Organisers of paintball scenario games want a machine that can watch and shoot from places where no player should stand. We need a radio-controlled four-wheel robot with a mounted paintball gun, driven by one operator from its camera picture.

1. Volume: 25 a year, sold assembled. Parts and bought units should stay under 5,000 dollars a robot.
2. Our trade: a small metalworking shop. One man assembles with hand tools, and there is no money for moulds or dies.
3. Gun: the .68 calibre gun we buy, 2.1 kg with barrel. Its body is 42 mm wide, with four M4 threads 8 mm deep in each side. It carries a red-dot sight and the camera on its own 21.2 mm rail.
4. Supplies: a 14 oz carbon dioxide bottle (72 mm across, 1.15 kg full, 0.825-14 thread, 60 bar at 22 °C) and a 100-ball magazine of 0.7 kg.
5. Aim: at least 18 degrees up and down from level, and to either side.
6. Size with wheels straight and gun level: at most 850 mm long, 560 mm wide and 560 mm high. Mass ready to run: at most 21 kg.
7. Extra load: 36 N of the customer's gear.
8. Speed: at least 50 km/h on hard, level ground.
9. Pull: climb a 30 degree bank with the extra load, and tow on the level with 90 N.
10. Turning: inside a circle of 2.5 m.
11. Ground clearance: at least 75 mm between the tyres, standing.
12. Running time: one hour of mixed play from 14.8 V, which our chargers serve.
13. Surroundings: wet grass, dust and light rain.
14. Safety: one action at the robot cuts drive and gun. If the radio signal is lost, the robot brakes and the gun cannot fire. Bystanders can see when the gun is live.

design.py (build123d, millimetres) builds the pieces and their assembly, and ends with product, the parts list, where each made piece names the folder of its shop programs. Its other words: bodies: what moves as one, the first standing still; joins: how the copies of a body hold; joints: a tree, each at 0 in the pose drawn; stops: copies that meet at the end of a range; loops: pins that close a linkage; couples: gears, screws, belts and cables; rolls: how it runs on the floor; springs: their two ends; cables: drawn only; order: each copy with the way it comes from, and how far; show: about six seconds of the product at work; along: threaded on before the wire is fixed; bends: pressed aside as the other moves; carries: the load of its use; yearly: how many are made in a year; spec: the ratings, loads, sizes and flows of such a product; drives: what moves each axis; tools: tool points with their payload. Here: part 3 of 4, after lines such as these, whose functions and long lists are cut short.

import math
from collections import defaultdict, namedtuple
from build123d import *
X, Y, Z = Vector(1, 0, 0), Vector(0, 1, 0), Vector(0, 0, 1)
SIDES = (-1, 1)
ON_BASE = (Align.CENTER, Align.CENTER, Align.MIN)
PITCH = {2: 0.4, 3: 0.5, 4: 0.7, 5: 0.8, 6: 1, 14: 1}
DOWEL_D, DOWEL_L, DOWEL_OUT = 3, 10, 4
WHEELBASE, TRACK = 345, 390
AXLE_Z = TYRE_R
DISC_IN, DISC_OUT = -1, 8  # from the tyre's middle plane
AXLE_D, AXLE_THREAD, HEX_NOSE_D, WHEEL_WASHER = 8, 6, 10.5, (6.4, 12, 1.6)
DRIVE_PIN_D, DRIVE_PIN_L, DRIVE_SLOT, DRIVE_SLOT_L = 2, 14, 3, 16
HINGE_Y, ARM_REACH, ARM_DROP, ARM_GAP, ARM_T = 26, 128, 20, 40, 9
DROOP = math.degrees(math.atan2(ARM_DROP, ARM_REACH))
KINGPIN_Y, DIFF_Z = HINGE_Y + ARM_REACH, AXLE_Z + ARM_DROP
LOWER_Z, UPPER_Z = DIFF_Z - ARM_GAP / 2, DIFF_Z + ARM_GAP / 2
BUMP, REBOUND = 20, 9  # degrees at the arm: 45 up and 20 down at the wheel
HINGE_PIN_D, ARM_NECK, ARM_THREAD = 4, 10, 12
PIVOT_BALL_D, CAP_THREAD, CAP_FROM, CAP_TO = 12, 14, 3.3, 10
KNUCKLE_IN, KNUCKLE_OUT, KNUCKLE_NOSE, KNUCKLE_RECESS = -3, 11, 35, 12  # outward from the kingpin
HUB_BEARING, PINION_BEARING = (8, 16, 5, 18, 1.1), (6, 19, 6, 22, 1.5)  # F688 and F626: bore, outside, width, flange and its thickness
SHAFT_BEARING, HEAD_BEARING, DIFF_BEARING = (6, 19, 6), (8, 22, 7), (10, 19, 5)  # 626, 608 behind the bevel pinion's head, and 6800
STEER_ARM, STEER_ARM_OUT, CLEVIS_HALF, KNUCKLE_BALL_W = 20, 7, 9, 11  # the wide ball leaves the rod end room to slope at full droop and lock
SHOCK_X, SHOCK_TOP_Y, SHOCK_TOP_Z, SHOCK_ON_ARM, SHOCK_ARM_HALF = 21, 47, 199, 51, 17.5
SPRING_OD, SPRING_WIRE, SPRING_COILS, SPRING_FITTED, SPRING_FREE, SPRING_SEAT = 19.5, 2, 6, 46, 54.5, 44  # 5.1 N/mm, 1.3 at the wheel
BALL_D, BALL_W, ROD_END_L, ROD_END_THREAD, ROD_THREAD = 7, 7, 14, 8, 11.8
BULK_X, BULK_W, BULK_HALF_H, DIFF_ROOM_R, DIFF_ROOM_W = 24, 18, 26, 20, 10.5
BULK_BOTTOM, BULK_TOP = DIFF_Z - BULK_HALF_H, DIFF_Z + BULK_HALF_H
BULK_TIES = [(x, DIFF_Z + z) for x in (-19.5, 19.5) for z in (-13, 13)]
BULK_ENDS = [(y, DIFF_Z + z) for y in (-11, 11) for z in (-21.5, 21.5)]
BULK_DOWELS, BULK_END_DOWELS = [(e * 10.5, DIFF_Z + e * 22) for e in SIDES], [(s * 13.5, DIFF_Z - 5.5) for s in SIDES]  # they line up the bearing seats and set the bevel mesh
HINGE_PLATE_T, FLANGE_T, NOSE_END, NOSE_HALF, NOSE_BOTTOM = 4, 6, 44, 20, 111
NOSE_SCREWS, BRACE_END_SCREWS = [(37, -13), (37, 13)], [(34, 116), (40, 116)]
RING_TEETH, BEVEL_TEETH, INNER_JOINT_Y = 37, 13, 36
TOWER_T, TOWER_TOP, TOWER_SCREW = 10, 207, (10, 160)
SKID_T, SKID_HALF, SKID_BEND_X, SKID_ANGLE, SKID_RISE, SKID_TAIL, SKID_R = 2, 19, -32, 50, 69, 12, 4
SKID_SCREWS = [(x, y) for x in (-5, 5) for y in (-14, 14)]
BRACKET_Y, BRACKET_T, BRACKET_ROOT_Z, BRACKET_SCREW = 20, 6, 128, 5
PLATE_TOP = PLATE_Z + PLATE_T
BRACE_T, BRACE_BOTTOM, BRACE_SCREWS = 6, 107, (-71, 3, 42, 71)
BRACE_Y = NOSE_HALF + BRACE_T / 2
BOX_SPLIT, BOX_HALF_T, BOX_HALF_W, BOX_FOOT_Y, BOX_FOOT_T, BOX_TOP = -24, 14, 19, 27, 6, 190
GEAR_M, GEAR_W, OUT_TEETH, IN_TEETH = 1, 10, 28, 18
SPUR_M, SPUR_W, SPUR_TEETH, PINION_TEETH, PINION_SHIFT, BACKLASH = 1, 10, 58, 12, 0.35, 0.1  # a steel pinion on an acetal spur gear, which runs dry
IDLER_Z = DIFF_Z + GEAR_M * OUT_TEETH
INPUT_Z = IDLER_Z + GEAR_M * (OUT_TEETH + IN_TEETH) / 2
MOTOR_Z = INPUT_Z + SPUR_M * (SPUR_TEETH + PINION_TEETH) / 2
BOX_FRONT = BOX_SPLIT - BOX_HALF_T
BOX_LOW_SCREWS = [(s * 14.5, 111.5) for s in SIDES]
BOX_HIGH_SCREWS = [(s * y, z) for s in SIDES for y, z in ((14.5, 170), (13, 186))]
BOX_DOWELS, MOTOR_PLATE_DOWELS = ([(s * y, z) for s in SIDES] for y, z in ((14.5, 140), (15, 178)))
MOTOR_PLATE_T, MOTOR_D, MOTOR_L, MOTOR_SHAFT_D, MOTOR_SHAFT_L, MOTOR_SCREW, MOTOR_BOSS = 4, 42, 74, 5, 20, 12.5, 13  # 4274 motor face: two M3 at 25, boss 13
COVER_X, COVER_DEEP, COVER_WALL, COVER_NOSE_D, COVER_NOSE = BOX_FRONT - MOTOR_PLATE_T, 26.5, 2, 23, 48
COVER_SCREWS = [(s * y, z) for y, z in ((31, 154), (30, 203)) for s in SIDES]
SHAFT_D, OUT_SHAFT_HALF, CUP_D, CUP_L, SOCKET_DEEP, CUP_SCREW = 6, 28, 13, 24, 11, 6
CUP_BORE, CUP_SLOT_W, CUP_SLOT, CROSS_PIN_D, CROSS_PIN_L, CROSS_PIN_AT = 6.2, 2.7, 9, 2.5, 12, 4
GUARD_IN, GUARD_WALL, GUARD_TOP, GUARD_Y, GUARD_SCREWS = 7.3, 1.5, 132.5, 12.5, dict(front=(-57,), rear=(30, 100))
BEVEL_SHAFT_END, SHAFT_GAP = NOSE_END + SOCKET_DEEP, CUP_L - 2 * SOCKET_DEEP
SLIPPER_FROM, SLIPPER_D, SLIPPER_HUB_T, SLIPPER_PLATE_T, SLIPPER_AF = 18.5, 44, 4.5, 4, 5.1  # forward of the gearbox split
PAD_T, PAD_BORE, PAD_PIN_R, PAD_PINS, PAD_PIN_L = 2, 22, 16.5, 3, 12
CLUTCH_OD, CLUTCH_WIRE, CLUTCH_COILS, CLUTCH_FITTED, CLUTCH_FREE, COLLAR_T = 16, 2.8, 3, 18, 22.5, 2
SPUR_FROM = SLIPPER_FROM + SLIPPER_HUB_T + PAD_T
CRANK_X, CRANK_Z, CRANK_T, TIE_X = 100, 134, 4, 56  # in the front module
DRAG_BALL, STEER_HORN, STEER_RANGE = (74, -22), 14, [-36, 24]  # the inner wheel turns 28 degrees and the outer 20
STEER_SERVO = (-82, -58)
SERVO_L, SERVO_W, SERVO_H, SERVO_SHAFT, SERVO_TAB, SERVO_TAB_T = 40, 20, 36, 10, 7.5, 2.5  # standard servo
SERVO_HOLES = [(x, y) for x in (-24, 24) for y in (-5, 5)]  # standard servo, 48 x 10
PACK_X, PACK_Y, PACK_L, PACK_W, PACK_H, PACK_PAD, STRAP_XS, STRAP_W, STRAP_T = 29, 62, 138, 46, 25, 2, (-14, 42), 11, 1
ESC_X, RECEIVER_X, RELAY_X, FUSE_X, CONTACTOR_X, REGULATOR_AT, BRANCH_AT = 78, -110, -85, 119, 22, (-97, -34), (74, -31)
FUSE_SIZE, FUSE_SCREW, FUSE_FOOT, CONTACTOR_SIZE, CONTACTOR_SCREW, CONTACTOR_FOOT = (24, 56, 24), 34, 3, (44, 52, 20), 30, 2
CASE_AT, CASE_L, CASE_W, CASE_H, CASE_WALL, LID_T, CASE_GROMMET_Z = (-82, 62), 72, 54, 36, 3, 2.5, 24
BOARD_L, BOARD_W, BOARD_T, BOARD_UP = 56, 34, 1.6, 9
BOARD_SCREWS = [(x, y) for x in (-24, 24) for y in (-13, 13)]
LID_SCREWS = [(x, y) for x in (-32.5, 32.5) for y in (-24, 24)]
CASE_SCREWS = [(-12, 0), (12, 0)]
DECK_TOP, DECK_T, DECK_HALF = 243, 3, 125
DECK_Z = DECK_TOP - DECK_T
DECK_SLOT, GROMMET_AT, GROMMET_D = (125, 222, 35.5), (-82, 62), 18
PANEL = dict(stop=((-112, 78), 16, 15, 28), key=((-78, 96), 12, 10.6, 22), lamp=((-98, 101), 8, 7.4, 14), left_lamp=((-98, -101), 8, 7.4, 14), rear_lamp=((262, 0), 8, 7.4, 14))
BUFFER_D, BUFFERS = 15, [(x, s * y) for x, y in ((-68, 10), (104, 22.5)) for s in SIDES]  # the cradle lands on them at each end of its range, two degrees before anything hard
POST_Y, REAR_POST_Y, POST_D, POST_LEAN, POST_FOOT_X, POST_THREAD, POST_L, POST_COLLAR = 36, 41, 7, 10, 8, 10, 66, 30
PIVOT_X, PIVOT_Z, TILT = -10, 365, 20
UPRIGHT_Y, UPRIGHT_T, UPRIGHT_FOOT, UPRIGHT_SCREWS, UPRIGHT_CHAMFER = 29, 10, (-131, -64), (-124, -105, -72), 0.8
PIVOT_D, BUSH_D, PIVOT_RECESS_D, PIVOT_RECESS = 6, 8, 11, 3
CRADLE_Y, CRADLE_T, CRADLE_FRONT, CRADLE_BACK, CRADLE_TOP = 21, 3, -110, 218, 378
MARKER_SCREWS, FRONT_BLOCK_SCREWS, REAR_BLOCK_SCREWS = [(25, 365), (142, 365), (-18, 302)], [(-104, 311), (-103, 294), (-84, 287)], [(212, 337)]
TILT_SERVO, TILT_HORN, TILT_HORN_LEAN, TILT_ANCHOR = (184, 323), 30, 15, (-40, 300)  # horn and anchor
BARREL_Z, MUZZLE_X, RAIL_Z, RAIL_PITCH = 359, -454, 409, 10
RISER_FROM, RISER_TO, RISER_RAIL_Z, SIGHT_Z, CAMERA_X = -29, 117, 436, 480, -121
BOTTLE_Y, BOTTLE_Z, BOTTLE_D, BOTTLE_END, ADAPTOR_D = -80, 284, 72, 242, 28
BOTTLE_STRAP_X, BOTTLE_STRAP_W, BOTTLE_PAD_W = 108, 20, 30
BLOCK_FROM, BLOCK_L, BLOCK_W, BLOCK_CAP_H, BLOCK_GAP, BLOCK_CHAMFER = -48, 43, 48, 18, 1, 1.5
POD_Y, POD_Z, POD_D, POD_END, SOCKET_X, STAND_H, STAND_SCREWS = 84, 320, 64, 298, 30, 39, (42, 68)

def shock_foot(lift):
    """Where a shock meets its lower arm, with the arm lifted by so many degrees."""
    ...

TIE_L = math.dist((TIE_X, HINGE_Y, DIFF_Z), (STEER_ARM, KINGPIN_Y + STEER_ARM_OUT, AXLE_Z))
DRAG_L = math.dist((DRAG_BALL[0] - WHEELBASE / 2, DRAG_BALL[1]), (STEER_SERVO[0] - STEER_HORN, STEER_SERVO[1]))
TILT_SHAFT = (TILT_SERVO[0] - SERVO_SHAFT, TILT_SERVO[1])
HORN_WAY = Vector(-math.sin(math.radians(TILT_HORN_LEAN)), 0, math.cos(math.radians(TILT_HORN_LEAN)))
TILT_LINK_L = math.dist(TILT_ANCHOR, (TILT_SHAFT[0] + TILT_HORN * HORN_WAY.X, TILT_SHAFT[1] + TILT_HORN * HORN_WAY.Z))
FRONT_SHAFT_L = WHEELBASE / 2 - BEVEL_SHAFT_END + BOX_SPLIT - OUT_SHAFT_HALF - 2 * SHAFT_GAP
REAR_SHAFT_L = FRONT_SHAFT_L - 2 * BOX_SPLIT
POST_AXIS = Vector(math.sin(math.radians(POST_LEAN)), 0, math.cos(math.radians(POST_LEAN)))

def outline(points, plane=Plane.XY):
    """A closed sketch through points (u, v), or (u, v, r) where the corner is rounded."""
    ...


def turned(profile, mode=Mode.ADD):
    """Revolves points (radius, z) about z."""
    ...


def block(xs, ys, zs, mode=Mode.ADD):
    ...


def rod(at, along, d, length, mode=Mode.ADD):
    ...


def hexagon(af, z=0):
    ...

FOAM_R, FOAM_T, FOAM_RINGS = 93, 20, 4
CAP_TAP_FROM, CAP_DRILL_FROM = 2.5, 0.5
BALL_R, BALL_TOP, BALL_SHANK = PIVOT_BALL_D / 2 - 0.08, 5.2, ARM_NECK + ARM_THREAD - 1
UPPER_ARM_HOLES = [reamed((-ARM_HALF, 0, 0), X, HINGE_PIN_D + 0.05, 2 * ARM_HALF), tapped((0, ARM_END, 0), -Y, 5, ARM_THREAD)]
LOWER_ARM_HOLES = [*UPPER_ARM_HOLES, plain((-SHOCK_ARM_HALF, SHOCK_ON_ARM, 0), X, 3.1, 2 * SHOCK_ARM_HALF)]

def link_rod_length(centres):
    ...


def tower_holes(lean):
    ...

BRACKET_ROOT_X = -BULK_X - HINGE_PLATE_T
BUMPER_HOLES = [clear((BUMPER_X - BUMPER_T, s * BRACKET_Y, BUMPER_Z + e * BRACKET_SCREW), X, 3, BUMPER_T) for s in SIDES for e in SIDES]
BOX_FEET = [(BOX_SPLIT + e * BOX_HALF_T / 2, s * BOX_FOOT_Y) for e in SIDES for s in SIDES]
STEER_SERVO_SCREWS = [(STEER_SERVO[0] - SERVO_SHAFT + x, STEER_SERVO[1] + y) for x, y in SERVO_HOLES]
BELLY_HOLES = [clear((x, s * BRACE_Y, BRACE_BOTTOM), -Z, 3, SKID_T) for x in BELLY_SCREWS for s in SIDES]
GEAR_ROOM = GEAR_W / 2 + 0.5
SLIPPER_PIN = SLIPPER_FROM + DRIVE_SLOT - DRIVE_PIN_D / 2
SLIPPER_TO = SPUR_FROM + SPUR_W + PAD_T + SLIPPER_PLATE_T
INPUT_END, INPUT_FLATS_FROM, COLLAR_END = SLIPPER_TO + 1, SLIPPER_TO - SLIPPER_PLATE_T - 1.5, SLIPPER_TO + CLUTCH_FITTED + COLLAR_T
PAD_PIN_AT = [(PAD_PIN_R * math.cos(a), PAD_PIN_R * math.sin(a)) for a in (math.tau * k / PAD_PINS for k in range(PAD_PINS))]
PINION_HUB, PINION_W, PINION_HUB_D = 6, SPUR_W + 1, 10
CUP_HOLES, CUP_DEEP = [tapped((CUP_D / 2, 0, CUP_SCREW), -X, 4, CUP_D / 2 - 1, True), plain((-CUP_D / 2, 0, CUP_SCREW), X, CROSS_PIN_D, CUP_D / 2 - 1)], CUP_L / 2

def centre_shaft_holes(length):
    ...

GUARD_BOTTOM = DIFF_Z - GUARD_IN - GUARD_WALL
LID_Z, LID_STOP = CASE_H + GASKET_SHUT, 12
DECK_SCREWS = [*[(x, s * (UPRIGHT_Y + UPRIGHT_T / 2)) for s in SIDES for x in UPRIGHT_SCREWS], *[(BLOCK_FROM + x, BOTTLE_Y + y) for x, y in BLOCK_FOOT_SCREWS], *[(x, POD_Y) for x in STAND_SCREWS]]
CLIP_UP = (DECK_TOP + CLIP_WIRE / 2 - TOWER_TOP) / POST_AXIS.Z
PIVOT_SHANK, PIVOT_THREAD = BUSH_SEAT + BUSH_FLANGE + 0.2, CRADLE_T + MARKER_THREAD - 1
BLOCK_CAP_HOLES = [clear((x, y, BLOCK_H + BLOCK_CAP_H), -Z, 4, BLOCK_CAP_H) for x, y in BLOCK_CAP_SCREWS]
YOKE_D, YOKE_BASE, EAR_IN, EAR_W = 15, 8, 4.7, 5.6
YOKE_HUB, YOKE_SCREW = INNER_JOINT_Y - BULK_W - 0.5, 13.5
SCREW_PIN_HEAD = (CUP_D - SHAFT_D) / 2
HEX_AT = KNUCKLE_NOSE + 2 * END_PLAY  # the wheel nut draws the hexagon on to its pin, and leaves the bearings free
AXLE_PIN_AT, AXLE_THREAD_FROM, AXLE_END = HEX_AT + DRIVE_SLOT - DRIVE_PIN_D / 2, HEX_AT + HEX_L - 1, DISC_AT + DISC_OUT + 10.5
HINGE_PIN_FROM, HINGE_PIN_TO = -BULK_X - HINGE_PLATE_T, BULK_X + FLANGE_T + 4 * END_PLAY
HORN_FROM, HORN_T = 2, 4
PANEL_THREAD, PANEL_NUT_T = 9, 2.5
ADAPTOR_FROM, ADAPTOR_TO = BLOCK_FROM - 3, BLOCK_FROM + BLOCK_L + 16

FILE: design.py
def make_gas_bottle():
    r = BOTTLE_D / 2
    with BuildPart() as bottle:
        turned([(0, ADAPTOR_TO - 11), (10.48, ADAPTOR_TO - 11), (10.48, ADAPTOR_TO), (12.5, ADAPTOR_TO), (12.5, 24), (15, 24), (15, 31, 2), (r, 42, 22), (r, BOTTLE_END, 6), (0, BOTTLE_END)])
        turned([(0, 36), (10, 36), (r - 4, 47, 18), (r - 4, BOTTLE_END - 7, 6), (0, BOTTLE_END - 7)], Mode.SUBTRACT)
        rod((0, 0, 18), -X, 9, 19)  # burst disc
    return bottle.part


FEED_OUT = Vector(SOCKET_X - 20, POD_Y + 24, POD_Z - 26)  # at the rim, where the pod's spiral ends


def make_magazine_socket():
    """z runs aft along the pod; its foot is toward -x."""
    r, foot = POD_D / 2, POD_Z - DECK_TOP - STAND_H
    with BuildPart() as socket:
        turned([(0, SOCKET_X - 6), (r - 6, SOCKET_X - 6), (r + 2, SOCKET_X + 4), (r + 2, SOCKET_X + 48), (0, SOCKET_X + 48)])
        rod((FEED_OUT.Z - POD_Z, POD_Y - FEED_OUT.Y, FEED_OUT.X), Z, 26, 28)
        block((-foot, 0), (-9, 9), (SOCKET_X + 4, SOCKET_X + 46))
        rod((0, 0, SOCKET_X + 8), Z, 2 * (r - 6), 41, Mode.SUBTRACT)
        for z in STAND_SCREWS:
            rod((-foot, 0, z), X, 4, 9, Mode.SUBTRACT)
    return socket.part


def make_magazine():
    """A spring-fed pod of 100 balls."""
    r = POD_D / 2
    with BuildPart() as pod:
        turned([(0, SOCKET_X + 8), (r - 6, SOCKET_X + 8), (r - 6, SOCKET_X + 48), (r, SOCKET_X + 48), (r, POD_END, r - 0.5), (0, POD_END)])
        turned([(0, SOCKET_X + 51), (r - 2, SOCKET_X + 51), (r - 2, POD_END - 2, r - 2.5), (0, POD_END - 2)], Mode.SUBTRACT)
    return pod.part


# ---------------------------------------------------------------- standard parts

HEADS = {"ISO4762": {3: (5.5, 3, 2.5), 4: (7, 4, 3)}, "ISO7380": {3: (5.7, 1.65, 2), 4: (7.6, 2.2, 2.5)}, "ISO10642": {3: (6.7, 1.86, 2), 4: (8.96, 2.48, 2.5)}, "ISO4026": {3: (3, 0, 1.5)}, "TAPPING": {2.9: (5.5, 2.4, 2)}}


def make_screw(standard, d, length):
    (head, high, key), r = HEADS[standard][d], d / 2
    top = {"ISO4762": [(r, 0), (head / 2, 0), (head / 2, high - 0.3), (head / 2 - 0.3, high)], "ISO10642": [(r, -high), (head / 2, 0)], "ISO4026": [(r, 0)]}.get(
        standard, [(r, 0), (head / 2, 0), (head / 2, 0.25), (head * 0.4, high * 0.65), (head * 0.22, high)])
    with BuildPart() as screw:
        turned([(0, -length), (r * 0.77, -length), (r, 0.12 * d - length), *top, (0, top[-1][1])])
        extrude(hexagon(key, top[-1][1]), -0.4 * d, mode=Mode.SUBTRACT)
    return screw.part


def make_lock_nut(d):
    af, body, high = {3: (5.5, 2.4, 4), 6: (10, 5.2, 7)}[d]
    with BuildPart() as nut:
        extrude(hexagon(af), body)
        with Locations((0, 0, body)):
            Cone(af * 0.47, af * 0.4, high - body, align=ON_BASE)
        Hole(d / 2)
    return nut.part


def make_jam_nut():
    with BuildPart() as nut:
        extrude(hexagon(7), 3.2)
        Hole(2)
    return nut.part


def make_ring(bore, outside, width):
    with BuildPart() as ring:
        Cylinder(outside / 2, width, align=ON_BASE)
        Hole(bore / 2)
    return ring.part


def make_inner_ring(bore, outside, width, *flange):
    return make_ring(bore, round(bore + 0.32 * (outside - bore), 1), width)


def make_outer_ring(bore, outside, width, *flange):
    with BuildPart() as ring:
        Cylinder(outside / 2, width, align=ON_BASE)
        if flange:
            rod((0, 0, 0), Z, *flange)
        Hole(round(bore + 0.32 * (outside - bore), 1) / 2 + 0.05)
    return ring.part


def make_dowel(d, length):
    with BuildPart() as pin:
        Cylinder(d / 2, length, align=ON_BASE)
        chamfer(pin.edges().filter_by(GeomType.CIRCLE), d / 10)
    return pin.part


def make_spring_pin():
    with BuildPart() as pin:
        add(make_dowel(CROSS_PIN_D, CROSS_PIN_L))
        rod((0, 0, 0), Z, CROSS_PIN_D - 1, CROSS_PIN_L, Mode.SUBTRACT)
        block((0, CROSS_PIN_D), (-0.1, 0.1), (0, CROSS_PIN_L), Mode.SUBTRACT)
    return pin.part


def make_e_clip():
    with BuildPart() as clip:
        add(make_ring(3.2, 7, 0.6))
        extrude(outline([(0, -1.35), (4, -1.6), (4, 1.6), (0, 1.35)]), 0.6, dir=Z, mode=Mode.SUBTRACT)
    return clip.part


# ---------------------------------------------------------------- where each copy stands, and the order in which it goes in

places, bodies = defaultdict(list), defaultdict(list, chassis=[])
joints, loops, couples, stops, springs, bends, joins, screw_sizes = [], [], [], [], [], [], [], {}
SCREW_NAMES = {"ISO7380": "Button screw", "ISO4762": "Cap screw", "ISO10642": "Countersunk screw", "ISO4026": "Set screw", "TAPPING": "Tapping screw"}
BEARINGS = {"Hub bearing": HUB_BEARING, "Pinion bearing": PINION_BEARING, "Head bearing": HEAD_BEARING, "Shaft bearing": SHAFT_BEARING, "Differential bearing": DIFF_BEARING}


def xyz(v):
    return [round(c, 4) for c in Vector(v)]


def facing(at, z, x=None):
    return Plane(Vector(at), x_dir=x, z_dir=z).location


class Group:
    """Pieces that are put together one after another, given in one frame."""

    def __init__(self, name, frame=Location(), body="chassis"):
        self.name, self.frame, self.body, self.steps = name, frame, body, []

    def point(self, at):
        return xyz((self.frame * Pos(Vector(at))).position)

    def way(self, along):
        return xyz(Vector(self.point(Vector(along) * 1000)) / 1000 - Vector(self.point((0, 0, 0))) / 1000)

    def copy(self, piece, place=Location(), body=None):
        places[piece].append(self.frame * place)
        name = f"{piece}-{len(places[piece])}"
        bodies[body or self.body].append(name)
        return name

    def step(self, names, way=None, travel=30, **more):
        if "path" in more:
            more["path"] = [self.way(move) for move in more["path"]]
        self.steps.append({"put": list(names), **({"from": self.way(way), "travel": travel} if way else {}), **more})

    def put(self, piece, place=Location(), way=None, travel=30, body=None, **more):
        name = self.copy(piece, place, body)
        self.step([name], way, travel, **more)
        return name

    def screws(self, standard, d, length, seats, along, body=None, path=None):
        """Screws whose heads bear at these places and whose shanks point along this way."""
        piece = f"{SCREW_NAMES[standard]} {'' if standard == 'TAPPING' else 'M'}{d}x{length}"
        screw_sizes[piece] = (standard, d, length)
        names = [self.copy(piece, facing(at, -along), body) for at in seats]
        if path:
            self.step(names, path=path)
        else:
            self.step(names, -along, length + 2)
        return names

    def screw_pin(self, axis_at, along, body):
        """Across a hub and its shaft at this point of their axis, with thread lock."""
        self.put("Screw pin", facing(axis_at - along * CUP_D / 2, -along), -along, CROSS_PIN_L + 2, body)

    def dowel(self, at, out, holder):
        """Pressed into a face at this point, so that it stands out this way."""
        joins.append([self.put("Dowel", facing(Vector(at) + out * DOWEL_OUT, -out), out, DOWEL_L), holder, "press"])

    def bearing(self, kind, at, along, inner, outer=None, way=None, travel=20):
        place = facing(at, along)
        self.step([self.copy(f"{kind} inner", place, inner), self.copy(f"{kind} outer", place, outer)], way, travel)

    def sub(self, name, body=None):
        return Group(name, self.frame, body or self.body)

    def mount(self, group, way=None, travel=40, **more):
        self.steps.append({"group": group.name, "steps": group.steps})
        self.step([f"@{group.name}"], way, travel, **more)

    def joint(self, name, kind, on, at, axis, moves=None, **more):
        joints.append({"name": name, "type": kind, "on": on, "moves": moves or name, "at": self.point(at), "axis": self.way(axis), **more})

    def loop(self, first, second, at, axis=None):
        loops.append({"between": [first, second], "at": self.point(at), **({"axis": self.way(axis)} if axis else {"type": "ball"})})

    def link(self, name, piece, ends, axis, way, travel=20, far=("Rod end", "Rod end ball")):
        """A rod with a rod end at each of two (place, body); the balls' screws lie along the axis."""
        (a, first), (b, second) = ends
        run, link = (b - a).normalized(), self.sub(name, name)
        across = (axis - run * axis.dot(run)).normalized()
        link.put(piece, facing(a + run * (ROD_END_L - ROD_END_THREAD + 1), run))
        for at, body, inward, (socket, ball) in ((a, first, run, ("Rod end", "Rod end ball")), (b, second, -run, far)):
            link.put("Jam nut", facing(at + inward * ROD_END_L, inward, across.cross(run)), -inward, 12)
            link.step([link.copy(socket, facing(at, inward, across)), link.copy(ball, facing(at, axis), body)], -inward, 12)
        self.mount(link, way, travel)


def corner(module, name, s):
    """Knuckle, hub, half-shaft and both wishbones of one corner."""
    out, hub, inner = s * Y, Vector(0, s * KINGPIN_Y, AXLE_Z), Vector(0, s * INNER_JOINT_Y, DIFF_Z)
    along, run = Vector(0, s * ARM_REACH, -ARM_DROP).normalized(), (hub - inner).normalized()
    knuckle, wheel, lower, upper = (f"{name} {part}" for part in ("knuckle", "wheel", "suspension", "upper arm"))
    g, balls = module.sub(f"{name} corner", knuckle), {}
    upright = g.put("Knuckle", Pos(hub) * Rot(0 if s > 0 else 180, 0, 0))
    g.bearing("Hub bearing", hub + out * KNUCKLE_RECESS, out, wheel, way=-out)
    g.bearing("Hub bearing", hub + out * KNUCKLE_NOSE, -out, wheel, way=out)
    for e, arm in ((-1, lower), (1, upper)):
        centre = hub + Z * e * ARM_GAP / 2
        balls[arm] = g.put("Pivot ball", facing(centre, along), (out * 1.4 + along).normalized(), 40, arm)
        joins.append([g.put("Ball cap", facing(centre, out), out, 15), upright, "glue"])  # thread lock keeps the ball's play as set
    outdrive, cross_in, tube, slider, cross_out = (f"{name} {part}" for part in ("outdrive", "inner cross", "half-shaft", "slider", "outer cross"))
    g.step([g.copy("Stub axle", facing(hub, out, s * X), wheel), g.copy("Shaft cross", facing(hub, run, s * X), cross_out), g.copy("Shaft slider", facing(hub, run, s * X), slider),
            g.copy("Shaft tube", facing(inner, run, s * X), tube), g.copy("Shaft cross", facing(inner, run, s * X), cross_in), g.copy("Inner yoke", facing(inner, out, s * X), outdrive)], -out, 70)
    g.put("Drive pin", facing(hub + out * AXLE_PIN_AT - X * DRIVE_PIN_L / 2, X), -X, 20, wheel)
    g.put("Wheel hex", facing(hub + out * HEX_AT, out, X), out, 35, wheel)
    for piece, z, arm in (("Lower arm", LOWER_Z, lower), ("Upper arm", UPPER_Z, upper)):
        wishbone = g.put(piece, Pos(0, s * HINGE_Y, z) * Rot(0, 0, 0 if s > 0 else 180) * Rot(-DROOP, 0, 0), -along, 20, arm)
        joins.append([balls[arm], wishbone, "glue"])  # thread lock keeps the camber as set
    module.mount(g, out, 40)
    module.screw_pin(inner - out * YOKE_SCREW, Z, outdrive)
    for z in (LOWER_Z, UPPER_Z):
        module.put("Hinge pin", facing((0, s * HINGE_Y, z), X), -X, 66)
        module.put("E-clip", facing((HINGE_PIN_TO, s * HINGE_Y, z), X, -out), out, 10)

    module.joint(lower, "hinge", "chassis", (0, s * HINGE_Y, LOWER_Z), s * X, range=[-REBOUND, BUMP], lifted=True)
    module.joint(upper, "hinge", "chassis", (0, s * HINGE_Y, UPPER_Z), s * X, range=[-REBOUND, BUMP], lifted=True)
    module.joint(knuckle, "ball", lower, hub - Z * ARM_GAP / 2, Z)  # the upper arm and the track rod set its angles
    module.loop(upper, knuckle, hub + Z * ARM_GAP / 2)
    forward = Vector(module.way(Y)) * -1  # wheels count forward travel as positive
    module.joint(wheel, "hinge", knuckle, hub, forward)
    module.joint(outdrive, "hinge", "chassis", inner, forward)
    module.joint(cross_in, "hinge", outdrive, inner, X)
    module.joint(tube, "hinge", cross_in, inner, run.cross(X))
    module.joint(slider, "slide", tube, inner, run)
    module.joint(cross_out, "hinge", slider, hub, run.cross(X))
    for e in SIDES:
        module.loop(cross_out, wheel, hub + X * e * (EAR_IN + 1), X)  # one pin, closed at each of its two ears

def shocks(module, name, s):
    """The pair of shocks at one corner, on one bolt above and one below."""
    top, foot = Vector(0, s * SHOCK_TOP_Y, SHOCK_TOP_Z), Vector(0, s * shock_foot(0).Y, shock_foot(0).Z)
    up, arm = (top - foot).normalized(), f"{name} suspension"
    for e, which in ((-1, "outer"), (1, "inner")):
        shock, plunger, off = f"{name} {which} shock", f"{name} {which} shock rod", X * e * SHOCK_X
        module.put("Shock spacer", facing(top + off - X * e * BALL_W / 2, -e * X), e * X, 15)
        g, hung = module.sub(shock, shock), facing(top + off, up, s * X)
        unit = [g.copy("Shock cap", hung), g.copy("Shock body", hung), g.copy("Shock rod", facing(foot + off, up, s * X), plunger),
                g.copy("Shock ball", facing(top + off, X), "chassis"), g.copy("Shock ball", facing(foot + off, X), arm), g.copy("Bump rubber", hung)]
        g.step(unit)
        cup = top + off - up * (SPRING_SEAT + SPRING_FITTED)
        spring = g.put("Shock spring", facing(cup, up), -up, 70)
        bends.append([unit[-1], g.put("Spring retainer", facing(cup, up, s * X), body=plunger, path=[up * 2.6, up.cross(s * X) * -14])])
        module.mount(g, e * X, 25)
        module.joint(shock, "hinge", "chassis", top + off, X)
        module.joint(plunger, "slide", shock, foot + off, up)
        module.loop(plunger, arm, foot + off, X)
        springs.append({"copy": spring, "from": [plunger, module.point(cup)], "to": [shock, module.point(cup + up * SPRING_FITTED)]})
        if e < 0:
            stops.extend({"joint": joint, "at": at, "between": pair} for joint in (arm, f"{name} upper arm") for at, pair in ((-REBOUND, [unit[2], unit[1]]), (BUMP, bends[-1][::-1])))
    grip = SHOCK_X + BALL_W / 2
    for at, body in ((top, "chassis"), (foot, arm)):
        module.screws("ISO4762", 3, 55, [at - X * grip], X, body)
        module.put("Lock nut M3", facing(at + X * grip, X), X, 10, body)


def drive_cup(group, at, along):
    group.put("Drive cup", facing(at, along, -Z), along, 15, "drive")
    group.screw_pin(at + along * CUP_SCREW, Z, "drive")


def axle_module(end, frame):
    module = Group(f"{end} module", frame)
    centre, carrier = Vector(0, 0, DIFF_Z), f"{end} differential"
    names = {s: f"{end} {'left' if module.way(s * Y)[1] < 0 else 'right'}" for s in SIDES}
    halves = {1: module.put("Right bulkhead")}
    for x, z in BULK_DOWELS:
        module.dowel((x, 0, z), -Y, halves[1])
    diff = module.sub(carrier, carrier)
    case = diff.copy("Differential carrier", facing(centre, Y, X))
    outputs = {s: diff.copy("Differential output", facing(centre, s * Y, s * X), f"{names[s]} outdrive") for s in SIDES}
    diff.step([case, *outputs.values()])
    for s in SIDES:
        diff.bearing("Differential bearing", centre + Y * s * DIFF_ROOM_W, s * Y, carrier, "chassis", s * Y)
    module.mount(diff, -Y, 50)
    halves[-1] = module.put("Left bulkhead", way=-Y)
    module.screws("ISO7380", 3, 25, [(x, -BULK_W, z) for x, z in BULK_TIES], Y)
    for e in SIDES:
        for s, (y, z) in zip(SIDES, BULK_END_DOWELS):
            module.dowel((e * BULK_X, y, z), e * X, halves[s])

    nose = module.sub(f"{end} pinion block")
    nose.put("Pinion block")
    nose.bearing("Head bearing", centre + X * BULK_X, X, "drive", way=-X)
    nose.bearing("Pinion bearing", centre + X * NOSE_END, -X, "drive", way=X)
    pinion = nose.put("Differential pinion", facing(centre, X, Y), -X, 40, "drive")
    drive_cup(nose, centre + X * NOSE_END, X)
    module.mount(nose, X, 30)
    module.screws("ISO7380", 3, 12, [(BULK_X + FLANGE_T, y, z) for y, z in BULK_ENDS], -X)
    module.joint(carrier, "hinge", "chassis", centre, Vector(module.way(Y)) * -1)
    if end == "front":
        couples.append({"follows": carrier, "drive": "drive", "ratio": BEVEL_TEETH / RING_TEETH, "between": [case, pinion], "unit": True})
    else:
        couples.extend([{"follows": carrier, "drive": f"{names[1]} outdrive", "ratio": 1, "between": [case, outputs[1]], "unit": True},
                        {"follows": "drive", "drive": carrier, "ratio": RING_TEETH / BEVEL_TEETH, "between": [pinion, case], "unit": True}])

    shock_tower = module.put(f"{end.title()} tower", way=Z)
    module.screws("ISO7380", 4, 20, [(-TOWER_T / 2, s * TOWER_SCREW[0], TOWER_SCREW[1]) for s in SIDES], X)
    guard = module.sub(f"{end} bumper")
    guard.put("Hinge plate")
    for s in SIDES:
        guard.put("Bumper bracket", Pos(0, s * BRACKET_Y, 0), -X)
        guard.screws("ISO10642", 3, 10, [(-BULK_X, s * BRACKET_Y, BRACKET_ROOT_Z + e * BRACKET_SCREW) for e in SIDES], -X)
    guard.put("Bumper", way=-X)
    guard.screws("ISO7380", 3, 12, [h.at for h in BUMPER_HOLES], X)
    module.mount(guard, -X)
    module.screws("ISO7380", 3, 10, [(BRACKET_ROOT_X, y, z) for y, z in BULK_ENDS], X)
    for s in SIDES:
        corner(module, names[s], s)
        shocks(module, names[s], s)
    module.put("Skid plate", way=-Z)
    module.screws("ISO7380", 3, 8, [(x, y, BULK_BOTTOM - SKID_T) for x, y in SKID_SCREWS], Z)
    for s in SIDES:
        if end == "front":
            post = facing((POST_FOOT_X, s * POST_Y, TOWER_TOP), POST_AXIS, Y.cross(POST_AXIS))
            joins.append([module.put("Front post", post, POST_AXIS, 15), shock_tower, "glue"])  # thread lock keeps its height, and its holes across the truck
            module.put("Deck seat", post * Pos(0, 0, POST_COLLAR), POST_AXIS, 45)
        else:
            module.put("Rear post", Pos(0, s * REAR_POST_Y, TOWER_TOP), Z, 15)
    return module, names


def gearbox():
    g, split_at = Group("gearbox"), Vector(BOX_SPLIT, 0, 0)
    shafts = ((DIFF_Z, "drive"), (IDLER_Z, "idler"), (INPUT_Z, "spur"))
    halves = {}
    for e, piece in ((1, "Gearbox rear"), (-1, "Gearbox front")):
        halves[e] = g.sub(piece.lower())
        half = halves[e].put(piece, Pos(split_at))
        for z, body in shafts:
            halves[e].bearing("Shaft bearing", split_at + Z * z + X * e * GEAR_ROOM, e * X, body, way=-e * X)
        for y, z in BOX_DOWELS if e > 0 else MOTOR_PLATE_DOWELS:
            halves[e].dowel((BOX_SPLIT if e > 0 else BOX_FRONT, y, z), -X, half)
    g.mount(halves[1])
    tooth_up, gap_up = Rot(0, 0, 0), Rot(0, 0, 180 / OUT_TEETH)
    output, idler, first = (g.put(piece, facing(split_at + Z * z, -X, -Z) * phase, -X, 45, body) for piece, (z, body), phase in zip(("Output gear", "Idler gear", "Input gear"), shafts, (tooth_up, gap_up, tooth_up)))
    g.mount(halves[-1], -X, 50)
    g.screws("ISO7380", 3, 25, [(BOX_FRONT, y, z) for y, z in BOX_LOW_SCREWS], X)
    g.put("Motor plate", way=-X, travel=35)
    g.screws("ISO7380", 3, 30, [(COVER_X, y, z) for y, z in BOX_HIGH_SCREWS], X)
    on_input = lambda at: facing(split_at + Z * INPUT_Z - X * at, -X, -Z)
    g.put("Drive pin", on_input(SLIPPER_PIN) * facing((-DRIVE_PIN_L / 2, 0, 0), X), Z, 20, "spur")
    g.put("Slipper hub", on_input(SLIPPER_FROM), -X, 30, "spur")
    pinned = g.sub("spur gear", "spur")
    spur = pinned.put("Spur gear", on_input(SPUR_FROM))
    joins.extend([pinned.put("Pad pin", on_input(SPUR_FROM + (SPUR_W - PAD_PIN_L) / 2) * Pos(x, y), -X, 15), spur, "press"] for x, y in PAD_PIN_AT)
    for at, way in ((SPUR_FROM - PAD_T, X), (SPUR_FROM + SPUR_W, -X)):
        pinned.put("Slipper pad", on_input(at), way, 10)
    g.mount(pinned, -X, 30)
    _, spring, _ = (g.put(piece, on_input(at), -X, 30, "spur") for piece, at in (("Slipper plate", SLIPPER_TO - SLIPPER_PLATE_T), ("Slipper spring", SLIPPER_TO), ("Spring collar", INPUT_END)))
    g.screws("ISO7380", 3, 25, [on_input(COLLAR_END).position], X, "spur")
    springs.append({"copy": spring, "from": ["spur", xyz(on_input(SLIPPER_TO).position)], "to": ["spur", xyz(on_input(SLIPPER_TO + CLUTCH_FITTED).position)]})
    face = facing((BOX_FRONT, 0, MOTOR_Z), -X, Z)
    g.step([g.copy("Motor", face), g.copy("Motor rotor", face * Rot(0, 0, 180 / PINION_TEETH), "motor")], X, 30)
    g.screws("ISO7380", 3, 8, [(COVER_X, s * MOTOR_SCREW, MOTOR_Z) for s in SIDES], X)
    on_motor = face * Rot(0, 0, 180 / PINION_TEETH) * Pos(0, 0, MOTOR_PLATE_T + 0.5)
    pinion = g.put("Motor pinion", on_motor, -X, 20, "motor")
    grub = on_motor * Pos(5.1, 0, PINION_HUB / 2)
    g.screws("ISO4026", 3, 3, [grub.position], ((on_motor * Pos(0, 0, PINION_HUB / 2)).position - grub.position).normalized(), "motor")
    for name, z in (("drive", DIFF_Z), ("idler", IDLER_Z), ("spur", INPUT_Z), ("motor", MOTOR_Z)):
        g.joint(name, "hinge", "chassis", split_at + Z * z, X)
    couples.extend([{"follows": "idler", "drive": "drive", "ratio": -1, "between": [idler, output]}, {"follows": "spur", "drive": "idler", "ratio": -OUT_TEETH / IN_TEETH, "between": [first, idler]},
                    {"follows": "motor", "drive": "spur", "ratio": -SPUR_TEETH / PINION_TEETH, "between": [pinion, spur]}])
    return g


SMALL_WASHER = (3.2, 7, 0.5)


def ball_screw(group, ball, along, length, body):
    """On the bellcrank a washer keeps the screw's tip from the chassis plate."""
    head = ball - along * BALL_W / 2
    if body == "bellcrank":
        group.put("Link washer", facing(head, -along), -along, 10, body)
        head -= along * SMALL_WASHER[2]
    group.screws("ISO7380", 3, length, [head], along, body)


def rolling_chassis(truck):
    truck.put("Chassis plate")
    truck.mount(gearbox(), Z, 60)
    truck.screws("ISO4762", 3, 10, [(x, y, PLATE_TOP + BOX_FOOT_T) for x, y in BOX_FEET], -Z)
    for e in SIDES:
        drive_cup(truck, Vector(BOX_SPLIT + e * (OUT_SHAFT_HALF - SOCKET_DEEP), 0, DIFF_Z), e * X)

    pivot = Vector(CRANK_X - WHEELBASE / 2, 0, CRANK_Z)
    truck.put("Crank washer", Pos(pivot + Z * CRANK_T), -Z, 10)
    truck.put("Bellcrank", Pos(pivot), -Z, 10, "bellcrank")
    truck.put("Crank post", Pos(pivot), -Z, 10)
    truck.screws("ISO10642", 4, 10, [(pivot.X, 0, PLATE_TOP)], -Z)
    truck.joint("bellcrank", "hinge", "chassis", pivot, Z)

    shaft = Vector(*STEER_SERVO, PLATE_TOP - SERVO_TAB)
    servo = facing(shaft, -Z, -X)
    truck.step([truck.copy("Steering servo", servo), truck.copy("Steering horn", servo, "steering")], Z, 30)
    truck.screws("ISO7380", 3, 6, [(x, y, PLATE_TOP + SERVO_TAB_T) for x, y in STEER_SERVO_SCREWS], -Z)
    truck.joint("steering", "hinge", "chassis", shaft, Z, range=STEER_RANGE)  # degrees at the servo's horn
    horn_ball, drag_ball = Vector(STEER_SERVO[0] - STEER_HORN, STEER_SERVO[1], DIFF_Z), Vector(DRAG_BALL[0] - WHEELBASE / 2, DRAG_BALL[1], DIFF_Z)
    truck.put("Crank spacer", Pos(drag_ball + Z * BALL_W / 2), -Z, 10, "bellcrank")
    truck.link("drag link", "Drag rod", [(horn_ball, "steering"), (drag_ball, "bellcrank")], Z, -Z)
    ball_screw(truck, horn_ball, Z, 10, "steering")
    ball_screw(truck, drag_ball, Z, 16, "bellcrank")
    truck.joint("drag link", "hinge", "steering", horn_ball, Z)
    truck.loop("drag link", "bellcrank", drag_ball, Z)

    for e, end, frame, length in ((-1, "front", Pos(-WHEELBASE / 2, 0, 0), FRONT_SHAFT_L), (1, "rear", Pos(WHEELBASE / 2, 0, 0) * Rot(0, 0, 180), REAR_SHAFT_L)):
        place, pinned = facing((BOX_SPLIT + e * (OUT_SHAFT_HALF + SHAFT_GAP), 0, DIFF_Z), e * X, -Z), truck.sub(f"{end} centre shaft", "drive")
        bar = pinned.put(f"{end.title()} shaft", place)
        for hole in centre_shaft_holes(length):
            joins.append([pinned.put("Spring pin", place * facing((0, -CROSS_PIN_L / 2, hole.at.Z), Y, Z), Y, 12), bar, "press"])
        truck.mount(pinned, path=[X * e * 14, -Z * 30])
        module, names = axle_module(end, frame)
        here = Group(end, frame)
        here.steps, holder = truck.steps, "bellcrank" if end == "front" else "chassis"
        ends = {s: (Vector(TIE_X, s * HINGE_Y, DIFF_Z), Vector(STEER_ARM, s * (KINGPIN_Y + STEER_ARM_OUT), AXLE_Z)) for s in SIDES}
        for s, (inner, outer) in ends.items():
            link, knuckle = f"{names[s]} track rod", f"{names[s]} knuckle"
            here.put("Crank spacer" if end == "front" else "Toe post", Pos(inner + Z * BALL_W / 2), -Z, 10, holder)
            here.link(link, "Track rod", [(inner, holder), (outer, knuckle)], Z, -Z, far=("Knuckle rod end", "Knuckle ball"))
            ball_screw(here, inner, Z, 16 if end == "front" else 20, holder)
            here.joint(link, "ball", holder, inner, (outer - inner).normalized())
            here.loop(link, knuckle, outer)
        here.mount(module, -X, 70)
        here.screws("ISO10642", 3, 10, [(x, y, PLATE_TOP) for x, y in NOSE_SCREWS], -Z)
        for s, (inner, outer) in ends.items():
            here.screws("ISO7380", 3, 25, [outer + Z * CLEVIS_HALF], -Z, f"{names[s]} knuckle")
            here.put("Lock nut M3", facing(outer - Z * CLEVIS_HALF, -Z), -Z, 10, f"{names[s]} knuckle")
        truck.put(f"{end.title()} guard", way=-Z)
        truck.screws("ISO7380", 3, 25, [(x, s * GUARD_Y, GUARD_BOTTOM) for x in GUARD_SCREWS[end] for s in SIDES], Z)

    for s in SIDES:
        truck.put("Chassis brace", Pos(0, s * BRACE_Y, 0), path=[Y * s * 10, -Z * 50])
        truck.screws("ISO10642", 3, 10, [(x, s * BRACE_Y, PLATE_TOP) for x in BRACE_SCREWS], -Z)
        truck.screws("ISO7380", 3, 12, [(e * (WHEELBASE / 2 - x), s * (NOSE_HALF + BRACE_T), z) for e in SIDES for x, z in BRACE_END_SCREWS], -s * Y)
    truck.put("Belly plate", way=-Z)
    truck.screws("ISO7380", 3, 8, [h.at - Z * SKID_T for h in BELLY_HOLES], Z)
    truck.put("Gear cover", path=[-X * (COVER_NOSE - 1), Z * 110])
    truck.screws("ISO7380", 3, 6, [(COVER_X - 3, y, z) for y, z in COVER_SCREWS], X, path=[-X * 34, Z * 90])


def electrics(truck):
    taped = lambda piece, at, **how: joins.append([truck.put(piece, Pos(*at, PLATE_TOP), **how), "Chassis plate-1", "glue"])  # on double-sided foam tape, which is not drawn
    taped("Trigger relay", (RELAY_X, 0), path=[Z * 2, -X * 20, Z * 90])
    truck.put("Contactor", Pos(CONTACTOR_X, 0, PLATE_TOP), path=[Z * 2, Y * 125])
    truck.screws("ISO7380", 3, 6, [(CONTACTOR_X, s * CONTACTOR_SCREW, PLATE_TOP + CONTACTOR_FOOT) for s in SIDES], -Z)
    truck.put("Main fuse", Pos(FUSE_X, 0, PLATE_TOP), Z)
    truck.screws("ISO7380", 4, 8, [(FUSE_X, s * FUSE_SCREW, PLATE_TOP + FUSE_FOOT) for s in SIDES], -Z)
    case, box = Vector(*CASE_AT, PLATE_TOP), truck.sub("case")
    tray = box.put("Board case", Pos(case))
    joins.append([box.put("Grommet", facing(case + Vector(0, CASE_WALL - CASE_W / 2, CASE_GROMMET_Z), -Y), -Y, 10), tray, "snap"])
    joins.append([box.put("Lid gasket", Pos(case + Z * CASE_H), Z, 10), tray, "glue"])
    truck.mount(box, Z, 100)
    truck.screws("ISO7380", 3, 8, [case + Vector(x, y, CASE_WALL) for x, y in CASE_SCREWS], -Z)
    truck.put("Power board", Pos(case + Z * BOARD_UP), Z, 40)
    truck.screws("TAPPING", 2.9, 9.5, [case + Vector(x, y, BOARD_UP + BOARD_T) for x, y in BOARD_SCREWS], -Z)
    truck.put("Case lid", Pos(case + Z * LID_Z), Z)
    truck.screws("TAPPING", 2.9, 9.5, [case + Vector(x, y, LID_Z + LID_T) for x, y in LID_SCREWS], -Z)
    for piece, at in (("Speed controller", (ESC_X, 0)), ("Receiver", (RECEIVER_X, 0)), ("Servo regulator", REGULATOR_AT), ("Branch fuse", BRANCH_AT)):
        taped(piece, at, way=Z)
    for s in SIDES:
        joins.append([truck.put("Battery pad", Pos(PACK_X, s * PACK_Y, PLATE_TOP), Z), "Chassis plate-1", "glue"])
        pack = truck.put("Battery", Pos(PACK_X, s * PACK_Y, PLATE_TOP + PACK_PAD), Z)
        for x in STRAP_XS:
            strap = truck.put("Battery strap", Pos(x, s * PACK_Y, PLATE_TOP) * Rot(0, 0, 0 if s > 0 else 180), in_place="tied")
            joins.extend([[strap, pack, "tie"], [strap, "Chassis plate-1", "tie"]])  # drawn tight through its buckle and closed by hook and loop


def deck_group():
    g, under = Group("deck"), lambda points: [(x, y, DECK_Z) for x, y in points]
    deck = g.put("Deck")
    joins.append([g.put("Grommet", Pos(*GROMMET_AT, DECK_Z), Z, 10), deck, "snap"])
    for name, unit in (("stop", ["Stop button", "Stop knob"]), ("key", ["Key switch"]), *[(lamp, ["Warning lamp"]) for lamp in ("lamp", "left_lamp", "rear_lamp")]):
        at, *_, deep = PANEL[name]
        g.step([g.copy(piece, Pos(*at, DECK_TOP)) for piece in unit], Z, deep + 5)
        g.put(f"{name.split('_')[-1].title()} nut", Pos(*at, DECK_Z - PANEL_NUT_T), -Z, deep)
    for s in SIDES:
        post = g.sub(f"{'left' if s < 0 else 'right'} upright")
        upright = post.put("Upright", Pos(0, s * (UPRIGHT_Y + UPRIGHT_T / 2), 0))
        joins.append([post.put("Pivot bush", facing((PIVOT_X, s * (UPRIGHT_Y + PIVOT_RECESS), PIVOT_Z), s * Y), -s * Y, 12), upright, "glue"])  # retaining compound
        g.mount(post, Z)
    g.step([g.copy("Buffer", Pos(x, y, DECK_TOP)) for x, y in BUFFERS], Z)
    g.screws("ISO7380", 4, 8, under(BUFFERS), Z)
    foot = Vector(BLOCK_FROM, BOTTLE_Y, DECK_TOP)
    g.put("Bottle block", Pos(foot), Z)
    joins.append([g.put("Bottle pad", Pos(BOTTLE_STRAP_X, BOTTLE_Y, DECK_TOP), Z, 10), deck, "glue"])  # self-adhesive
    g.screws("ISO7380", 4, 12, under(DECK_SCREWS[:-2]), Z)
    bottle, pod = facing((0, BOTTLE_Y, BOTTLE_Z), X, -Z), facing((0, POD_Y, POD_Z), X, Z)
    g.step([g.copy("Gas adaptor", bottle), g.copy("Adaptor knob", bottle)], Z)
    g.put("Block cap", Pos(foot), Z)
    g.screws("ISO7380", 4, 30, [foot + h.at for h in BLOCK_CAP_HOLES], -Z)
    g.step([g.copy("Magazine stand", Pos(x, POD_Y, DECK_TOP)) for x in STAND_SCREWS], Z)
    g.put("Magazine socket", pod, Z)
    g.screws("ISO4762", 4, 50, under(DECK_SCREWS[-2:]), Z)
    return g, bottle, pod


def cradle_group():
    g = Group("cradle", body="tilt")
    g.step([g.copy("Marker"), g.copy("Barrel", facing((MUZZLE_X, 0, BARREL_Z), X)), g.copy("Front sight")])
    g.put("Cradle plate", Pos(0, CRADLE_Y, 0), Y)
    g.put("Front block", way=-Z)
    rear = g.put("Rear block", way=-Y)
    g.put("Cradle plate", Pos(0, -CRADLE_Y - CRADLE_T, 0), -Y)
    for s in SIDES:
        for length, seats in ((10, MARKER_SCREWS + REAR_BLOCK_SCREWS), (12, FRONT_BLOCK_SCREWS)):
            g.screws("ISO7380", 4, length, [(x, s * (CRADLE_Y + CRADLE_T), z) for x, z in seats], -s * Y)
    shaft = Vector(TILT_SHAFT[0], CRADLE_Y + CRADLE_T + SERVO_TAB + SERVO_TAB_T, TILT_SHAFT[1])
    g.step([g.copy("Tilt servo", facing(shaft, Y, X)), g.copy("Tilt horn", facing(shaft, Y, HORN_WAY), "tilt horn")], Y, 45)
    g.screws("ISO7380", 3, 6, [(TILT_SERVO[0] + x, CRADLE_Y + CRADLE_T + SERVO_TAB_T, TILT_SERVO[1] + z) for x, z in SERVO_HOLES], -Y)
    joins.append([g.put("Video transmitter", Pos(CRADLE_BACK, 0, 308), X), rear, "glue"])  # on double-sided foam tape, which is not drawn
    for mount, jaw, place, lift, on in (("Riser", "Riser jaw", Location(), Pos(0, 0, RAIL_Z), "Marker-1"), ("Sight", "Sight jaw", Pos(0, 0, SIGHT_Z), Pos(0, 0, RISER_RAIL_Z), "Riser-1"),
                                        ("Camera", "Camera jaw", Pos(CAMERA_X, 0, RAIL_Z), Pos(CAMERA_X, 0, RAIL_Z), "Marker-1")):
        unit = [g.copy(mount, place), *([g.copy("Sight lens", facing((34, 0, SIGHT_Z), X))] if mount == "Sight" else [])]
        g.step(unit, path=[Y * 3, Z * 40])
        joins.extend([[g.put(jaw, lift, -Y), on, "clamp"], [unit[0], on, "clamp"]])  # thumb nuts draw the jaw shut, on cross bolts in the rail's slots that are not drawn
    g.joint("tilt", "hinge", "chassis", (PIVOT_X, 0, PIVOT_Z), Y, range=[-TILT, TILT])  # the servo's limits; without power the cradle sinks on to its front buffers
    stops.extend([{"joint": "tilt", "at": -TILT, "between": ["Front block-1", "Buffer-1"]}, {"joint": "tilt", "at": TILT, "between": ["Cradle plate-1", "Buffer-4"]}])
    g.joint("tilt horn", "hinge", "tilt", shaft, Y)
    return g, shaft


def build():
    truck = Group("truck")
    rolling_chassis(truck)
    electrics(truck)
    deck, bottle, pod = deck_group()
    truck.mount(deck, POST_AXIS, 45)
    truck.screws("ISO7380", 4, 10, [(WHEELBASE / 2, s * REAR_POST_Y, DECK_TOP) for s in SIDES], -Z)
    for s in SIDES:
        hole = Vector(POST_FOOT_X - WHEELBASE / 2, s * POST_Y, TOWER_TOP) + POST_AXIS * CLIP_UP
        joins.append([truck.put("Body clip", Pos(hole) * Rot(0, 0, 0 if s < 0 else 180), s * Y, 15), f"Front post-{(s + 3) // 2}", "snap"])

    cradle, shaft = cradle_group()
    truck.mount(cradle, (Z - X * 0.2).normalized(), 120)
    for s in SIDES:
        joins.append([truck.put("Pivot pin", facing((PIVOT_X, s * (CRADLE_Y + CRADLE_T), PIVOT_Z), s * Y), s * Y, 26, "tilt"), "Marker-1", "glue"])  # thread lock
    link_y = shaft.Y + HORN_FROM + HORN_T + BALL_W / 2
    anchor, horn_ball = Vector(TILT_ANCHOR[0], link_y, TILT_ANCHOR[1]), Vector(shaft.X, link_y, shaft.Z) + HORN_WAY * TILT_HORN
    for k in range(2):
        truck.put("Anchor washer", facing((anchor.X, UPRIGHT_Y + UPRIGHT_T + SMALL_WASHER[2] * k, anchor.Z), Y), Y, 10)
    truck.link("tilt link", "Tilt rod", [(anchor, "chassis"), (horn_ball, "tilt horn")], Y, Y, 4)
    ball_screw(truck, anchor, -Y, 16, "chassis")
    ball_screw(truck, horn_ball, -Y, 10, "tilt horn")
    truck.joint("tilt link", "hinge", "tilt horn", horn_ball, Y)
    truck.loop("tilt link", "chassis", anchor, Y)
    truck.put("Magazine", pod, X, 50)
    truck.put("Gas bottle", bottle, X, 20)
    strap = truck.put("Bottle strap", Pos(BOTTLE_STRAP_X, BOTTLE_Y, BOTTLE_Z), in_place="tied")
    joins.extend([[strap, "Gas bottle-1", "tie"], [strap, "Deck-1", "tie"]])  # drawn tight through its buckle, which is not drawn

    for e, end in ((-1, "front"), (1, "rear")):
        for s, side in zip(SIDES, ("left", "right")):
            body, centre = f"{end} {side} wheel", Vector(e * WHEELBASE / 2, s * TRACK / 2, AXLE_Z)
            wheel = truck.sub(body, body)
            rim = wheel.put("Wheel", facing(centre, s * Y, X))
            for k in range(FOAM_RINGS):
                wheel.put("Foam ring", facing(centre + Y * FOAM_T * (k - FOAM_RINGS / 2), Y), Y, 110)
            joins.append([wheel.put("Tyre", facing(centre, Y, Z), in_place="opened"), rim, "glue"])  # the tyre has no joint: it is stretched over foam and rim
            truck.mount(wheel, s * Y, 70)
            truck.put("Wheel washer", facing(centre + Y * s * DISC_OUT, s * Y), s * Y, 15, body)
            truck.put("Lock nut M6", facing(centre + Y * s * (DISC_OUT + WHEEL_WASHER[2]), s * Y), s * Y, 15, body)
    return truck.steps


def copies(piece, shape):
    return [place * shape for place in places[piece]]


def screw_copies(piece):
    return copies(piece, make_screw(*screw_sizes[piece]))


order = build()

# ---------------------------------------------------------------- the product

ALU, HARD_ALU, SHEET, STEEL, ALLOY = "aluminium 6061-T6", "aluminium 7075-T6", "aluminium 5052-H32", "steel C45", "alloy steel 42CrMo4"
BRIGHT, BLUE, BLACK = "aluminium", "#1f4fd0 anodised aluminium", "black plastic"
MARKER = "paintball marker, calibre .68, side-mount body with M4 bosses, electronic grip 9 V with remote trigger socket"
SHOCK = "oil shock absorber 106 with piggyback reservoir and bump rubber"
HALF_SHAFT = "telescopic universal half-shaft with stub axle 8"
DIFFERENTIAL = "bevel gearbox set 13:37: oil-filled differential with its ring gear, and the matched pinion"
HUB_UNIT, PINION_UNIT, RACE = "flanged ball bearing F688-2RS, 8 x 16 x 5", "flanged ball bearing F626-2RS, 6 x 19 x 6", "bearing steel 100Cr6"
POD_THREAD = (POD_D - 12, (0, 0, SOCKET_X + 48), (0, 0, SOCKET_X + 28), 3)
MOTOR = "brushless motor 4274, 2200 rpm/V, 14.8 V 120 A, 180 A peak"
ROD_END, KNUCKLE_END = "steel rod end M4 with ball 7 x 3", "steel rod end M4 with shouldered ball 7 x 3, 11 wide"
STOP, KEY, LAMP = "latching emergency stop button M16, 30 V 3 A, sealed", "key switch M12, 30 V 1 A, sealed", "red LED panel lamp M8, 20 mA, sealed"


def made(name, material, finish, **more):
    return {name: {"folder": name.lower().replace(" ", "_"), "material": material, "finish": finish, **more}}


def bought(name, unit, finish, material, grams, *threads, **more):
    return {name: {"bought": unit, "finish": finish, "material": material, "grams": grams, **({"threads": list(threads)} if threads else {}), **more}}


def thread(male, d, start, end, pitch=None):
    return {"male": male, "d": d, "pitch": pitch or PITCH[d], "from": xyz(start), "to": xyz(end)}


def taps(holes):
    return [thread(False, h.d, h.at, h.at + h.along * h.thread) for h in holes if h.kind == "tap"]


def panel_thread(name, male):
    return thread(male, PANEL[name][1], (0, 0, 0), (0, 0, -PANEL_THREAD if male else PANEL_NUT_T), 1)


def rod_threads(centres):
    length = link_rod_length(centres)
    return [thread(True, 4, (0, 0, 0), (0, 0, ROD_THREAD)), thread(True, 4, (0, 0, length), (0, 0, length - ROD_THREAD))]


ROD_END_TAP = thread(False, 4, (0, 0, ROD_END_L), (0, 0, ROD_END_L - ROD_END_THREAD + 0.5))

pieces = {
    **made("Deck", ALU, BRIGHT), **made("Upright", ALU, BRIGHT), **made("Cradle plate", ALU, BRIGHT), **made("Front block", "acetal (POM)", BLACK), **made("Rear block", ALU, BRIGHT),
    **made("Pivot bush", "phosphor bronze", "bronze"), **made("Pivot pin", ALLOY, "zinc steel", threads=[thread(True, 4, (0, 0, -PIVOT_THREAD), (0, 0, -2))]),
    **made("Bottle block", "acetal (POM)", BLACK), **made("Block cap", "acetal (POM)", BLACK), **made("Magazine stand", ALU, BRIGHT),
    **made("Front post", HARD_ALU, BLUE, threads=[thread(True, 6, (0, 0, -POST_THREAD), (0, 0, 0))]), **made("Rear post", HARD_ALU, BLUE, threads=[thread(True, 6, (0, 0, -POST_THREAD), (0, 0, -2))]),
    **made("Deck seat", "PA12", BLACK), **made("Chassis plate", ALU, BRIGHT), **made("Chassis brace", ALU, BRIGHT), **made("Belly plate", SHEET, BLUE),
    **made("Left bulkhead", ALU, BLUE), **made("Right bulkhead", ALU, BLUE), **made("Pinion block", ALU, BLUE), **made("Hinge plate", ALU, BLUE),
    **made("Front tower", ALU, BRIGHT, threads=taps(tower_holes(True))), **made("Rear tower", ALU, BRIGHT, threads=taps(tower_holes(False))),
    **made("Skid plate", SHEET, BRIGHT), **made("Bumper", ALU, BRIGHT), **made("Bumper bracket", ALU, BRIGHT),
    **made("Lower arm", ALU, BRIGHT, threads=taps(LOWER_ARM_HOLES)), **made("Upper arm", ALU, BRIGHT, threads=taps(UPPER_ARM_HOLES)),
    **made("Knuckle", ALU, BRIGHT, threads=[thread(False, CAP_THREAD, (0, KNUCKLE_OUT, s * ARM_GAP / 2), (0, CAP_TAP_FROM, s * ARM_GAP / 2)) for s in SIDES]),
    **made("Pivot ball", ALLOY, "zinc steel", threads=[thread(True, 5, (0, 0, -BALL_SHANK), (0, 0, 1 - ARM_NECK))]),
    **made("Ball cap", "phosphor bronze", "bronze", threads=[thread(True, CAP_THREAD, (0, 0, CAP_FROM), (0, 0, CAP_TO))]),
    **made("Wheel", ALU, "polished aluminium"), **made("Wheel hex", ALU, BLUE), **made("Shock spring", "spring steel", "#1c8fd6 paint"), **made("Shock spacer", ALU, BRIGHT),
    **made("Crank spacer", ALU, BRIGHT), **made("Toe post", ALU, BRIGHT), **made("Bellcrank", ALU, BLUE), **made("Crank post", "phosphor bronze", "bronze"), **made("Crank washer", "acetal (POM)", BLACK),
    **made("Track rod", "stainless steel 304", "stainless steel", threads=rod_threads(TIE_L)), **made("Drag rod", "stainless steel 304", "stainless steel", threads=rod_threads(DRAG_L)),
    **made("Tilt rod", "stainless steel 304", "stainless steel", threads=rod_threads(TILT_LINK_L)),
    **made("Gearbox front", ALU, "black anodised aluminium"), **made("Gearbox rear", ALU, "black anodised aluminium"), **made("Motor plate", ALU, BRIGHT), **made("Gear cover", "PA12", "dark grey plastic"),
    **made("Output gear", ALLOY, "blackened steel"), **made("Idler gear", STEEL, "blackened steel"), **made("Input gear", ALLOY, "blackened steel"),
    **made("Spur gear", "acetal (POM)", BLACK), **made("Motor pinion", ALLOY, "blackened steel"), **made("Slipper hub", STEEL, "blackened steel"), **made("Slipper plate", STEEL, "blackened steel"),
    **made("Slipper pad", "phenolic laminate", "#7a4a22 plastic"), **made("Slipper spring", "spring steel", "blackened steel"), **made("Spring collar", ALU, BRIGHT),
    **made("Drive cup", STEEL, "zinc steel", threads=taps(CUP_HOLES)), **made("Front guard", "PA12", BLACK), **made("Rear guard", "PA12", BLACK),
    **made("Front shaft", ALLOY, "zinc steel"), **made("Rear shaft", ALLOY, "zinc steel"), **made("Foam ring", "foam", "dark grey plastic"), **made("Battery pad", "foam", BLACK),
    **made("Power board", "FR4", "green plastic"), **made("Board case", "PA12", BLACK), **made("Case lid", "PA12", BLACK), **made("Lid gasket", "foam", "black rubber"),

    **bought("Tyre", "chevron tyre 212 x 118", "black rubber", "rubber", 830),
    **bought("Shock cap", SHOCK, "chrome", ALU, 20), **bought("Shock body", SHOCK, "#1c8fd6 paint", ALU, 13), **bought("Shock rod", SHOCK, "chrome", STEEL, 8),
    **bought("Shock ball", SHOCK, "steel", STEEL, 1), **bought("Spring retainer", SHOCK, "#1c8fd6 paint", ALU, 2), **bought("Bump rubber", SHOCK, "black rubber", "rubber", 1),
    **bought("Rod end", ROD_END, "blackened steel", STEEL, 3, ROD_END_TAP), **bought("Rod end ball", ROD_END, "steel", STEEL, 1),
    **bought("Knuckle rod end", KNUCKLE_END, "blackened steel", STEEL, 3, ROD_END_TAP), **bought("Knuckle ball", KNUCKLE_END, "steel", STEEL, 1.5),
    **bought("Screw pin", "hardened screw pin M4 x 12, pin 2.5", "blackened steel", ALLOY, 0.6, thread(True, 4, (0, 0, -SCREW_PIN_HEAD), (0, 0, 0))),

    **bought("Stub axle", HALF_SHAFT, "steel", ALLOY, 24, thread(True, AXLE_THREAD, (0, 0, AXLE_END), (0, 0, AXLE_THREAD_FROM))), **bought("Shaft cross", HALF_SHAFT, "steel", ALLOY, 3),
    **bought("Shaft slider", HALF_SHAFT, "blackened steel", ALLOY, 32), **bought("Shaft tube", HALF_SHAFT, "blackened steel", ALLOY, 36),
    **bought("Inner yoke", HALF_SHAFT, "blackened steel", ALLOY, 11, thread(False, 4, (0, CUP_D / 2, -YOKE_SCREW), (0, SHAFT_D / 2, -YOKE_SCREW))),
    **bought("Differential carrier", DIFFERENTIAL, "steel", ALLOY, 50), **bought("Differential output", DIFFERENTIAL, "steel", ALLOY, 9), **bought("Differential pinion", DIFFERENTIAL, "steel", ALLOY, 15),
    **bought("Hinge pin", "hardened hinge pin 4 x 60, headed and grooved", "steel", "hardened shaft steel", 6),
    **bought("Motor", MOTOR, "black paint", ALU, 300, *[thread(False, 3, (0, s * MOTOR_SCREW, 0), (0, s * MOTOR_SCREW, -6)) for s in SIDES]), **bought("Motor rotor", MOTOR, "steel", STEEL, 125),
    **bought("Steering servo", "waterproof steering servo 6 V, 3 N m, with sprung aluminium saver horn", "#1540d8 plastic", "PA6", 62),
    **bought("Steering horn", "waterproof steering servo 6 V, 3 N m, with sprung aluminium saver horn", BLACK, ALU, 8, thread(False, 3, (STEER_HORN, 0, HORN_FROM + HORN_T), (STEER_HORN, 0, HORN_FROM))),
    **bought("Tilt servo", "metal-geared servo 6 V, 3.5 N m, with aluminium horn", BLACK, "PA6", 68),
    **bought("Tilt horn", "metal-geared servo 6 V, 3.5 N m, with aluminium horn", BRIGHT, ALU, 7, thread(False, 3, (TILT_HORN, 0, HORN_FROM + HORN_T), (TILT_HORN, 0, HORN_FROM))),
    **bought("Battery", "hard-case lithium-polymer battery, 2 cells, 7.4 V 8000 mAh, 5 mm sockets, with protection and thermistor", "#f0703c plastic", "ABS", 340),
    **bought("Battery strap", "hook-and-loop strap 11 x 200", "black rubber", "fabric", 2, flexible=True),
    **bought("Bottle strap", "webbing strap 20 x 400 with cam buckle", "black rubber", "fabric", 15, flexible=True),
    **bought("Bottle pad", "self-adhesive rubber pad 20 x 30 x 5", "black rubber", "rubber", 4),
    **bought("Speed controller", "opto-coupled brushless speed controller 14.8 V 150 A, limited to 180 A, with fan, brake and low-voltage cut-off", BLACK, "ABS", 170),
    **bought("Receiver", "six-channel fail-safe radio receiver 5 V with switch output", BLACK, "ABS", 18),
    **bought("Trigger relay", "radio relay switch 5 V: servo-pulse input, normally open contact 30 V 2 A that drops without signal", BLACK, "ABS", 10),
    **bought("Servo regulator", "waterproof servo regulator, 14.8 V to 6 V, 10 A and 15 A peak, with two powered servo ports", "black anodised aluminium", ALU, 36),
    **bought("Main fuse", "covered MIDI fuse holder with a 150 A fuse", "dark red plastic", "PA6", 45), **bought("Branch fuse", "sealed blade fuse holder with a 10 A fuse", BLACK, "PA6", 10),
    **bought("Contactor", "solid-state contactor 14.8 V 200 A with pre-charge, stop-loop input and a switched auxiliary output", "black anodised aluminium", ALU, 90),
    **bought("Stop button", STOP, "#e8c21a plastic", "PA6", 12, panel_thread("stop", True)), **bought("Stop knob", STOP, "#c0281e plastic", "PA6", 5),
    **bought("Stop nut", STOP, BLACK, "PA6", 0.5, panel_thread("stop", False)),
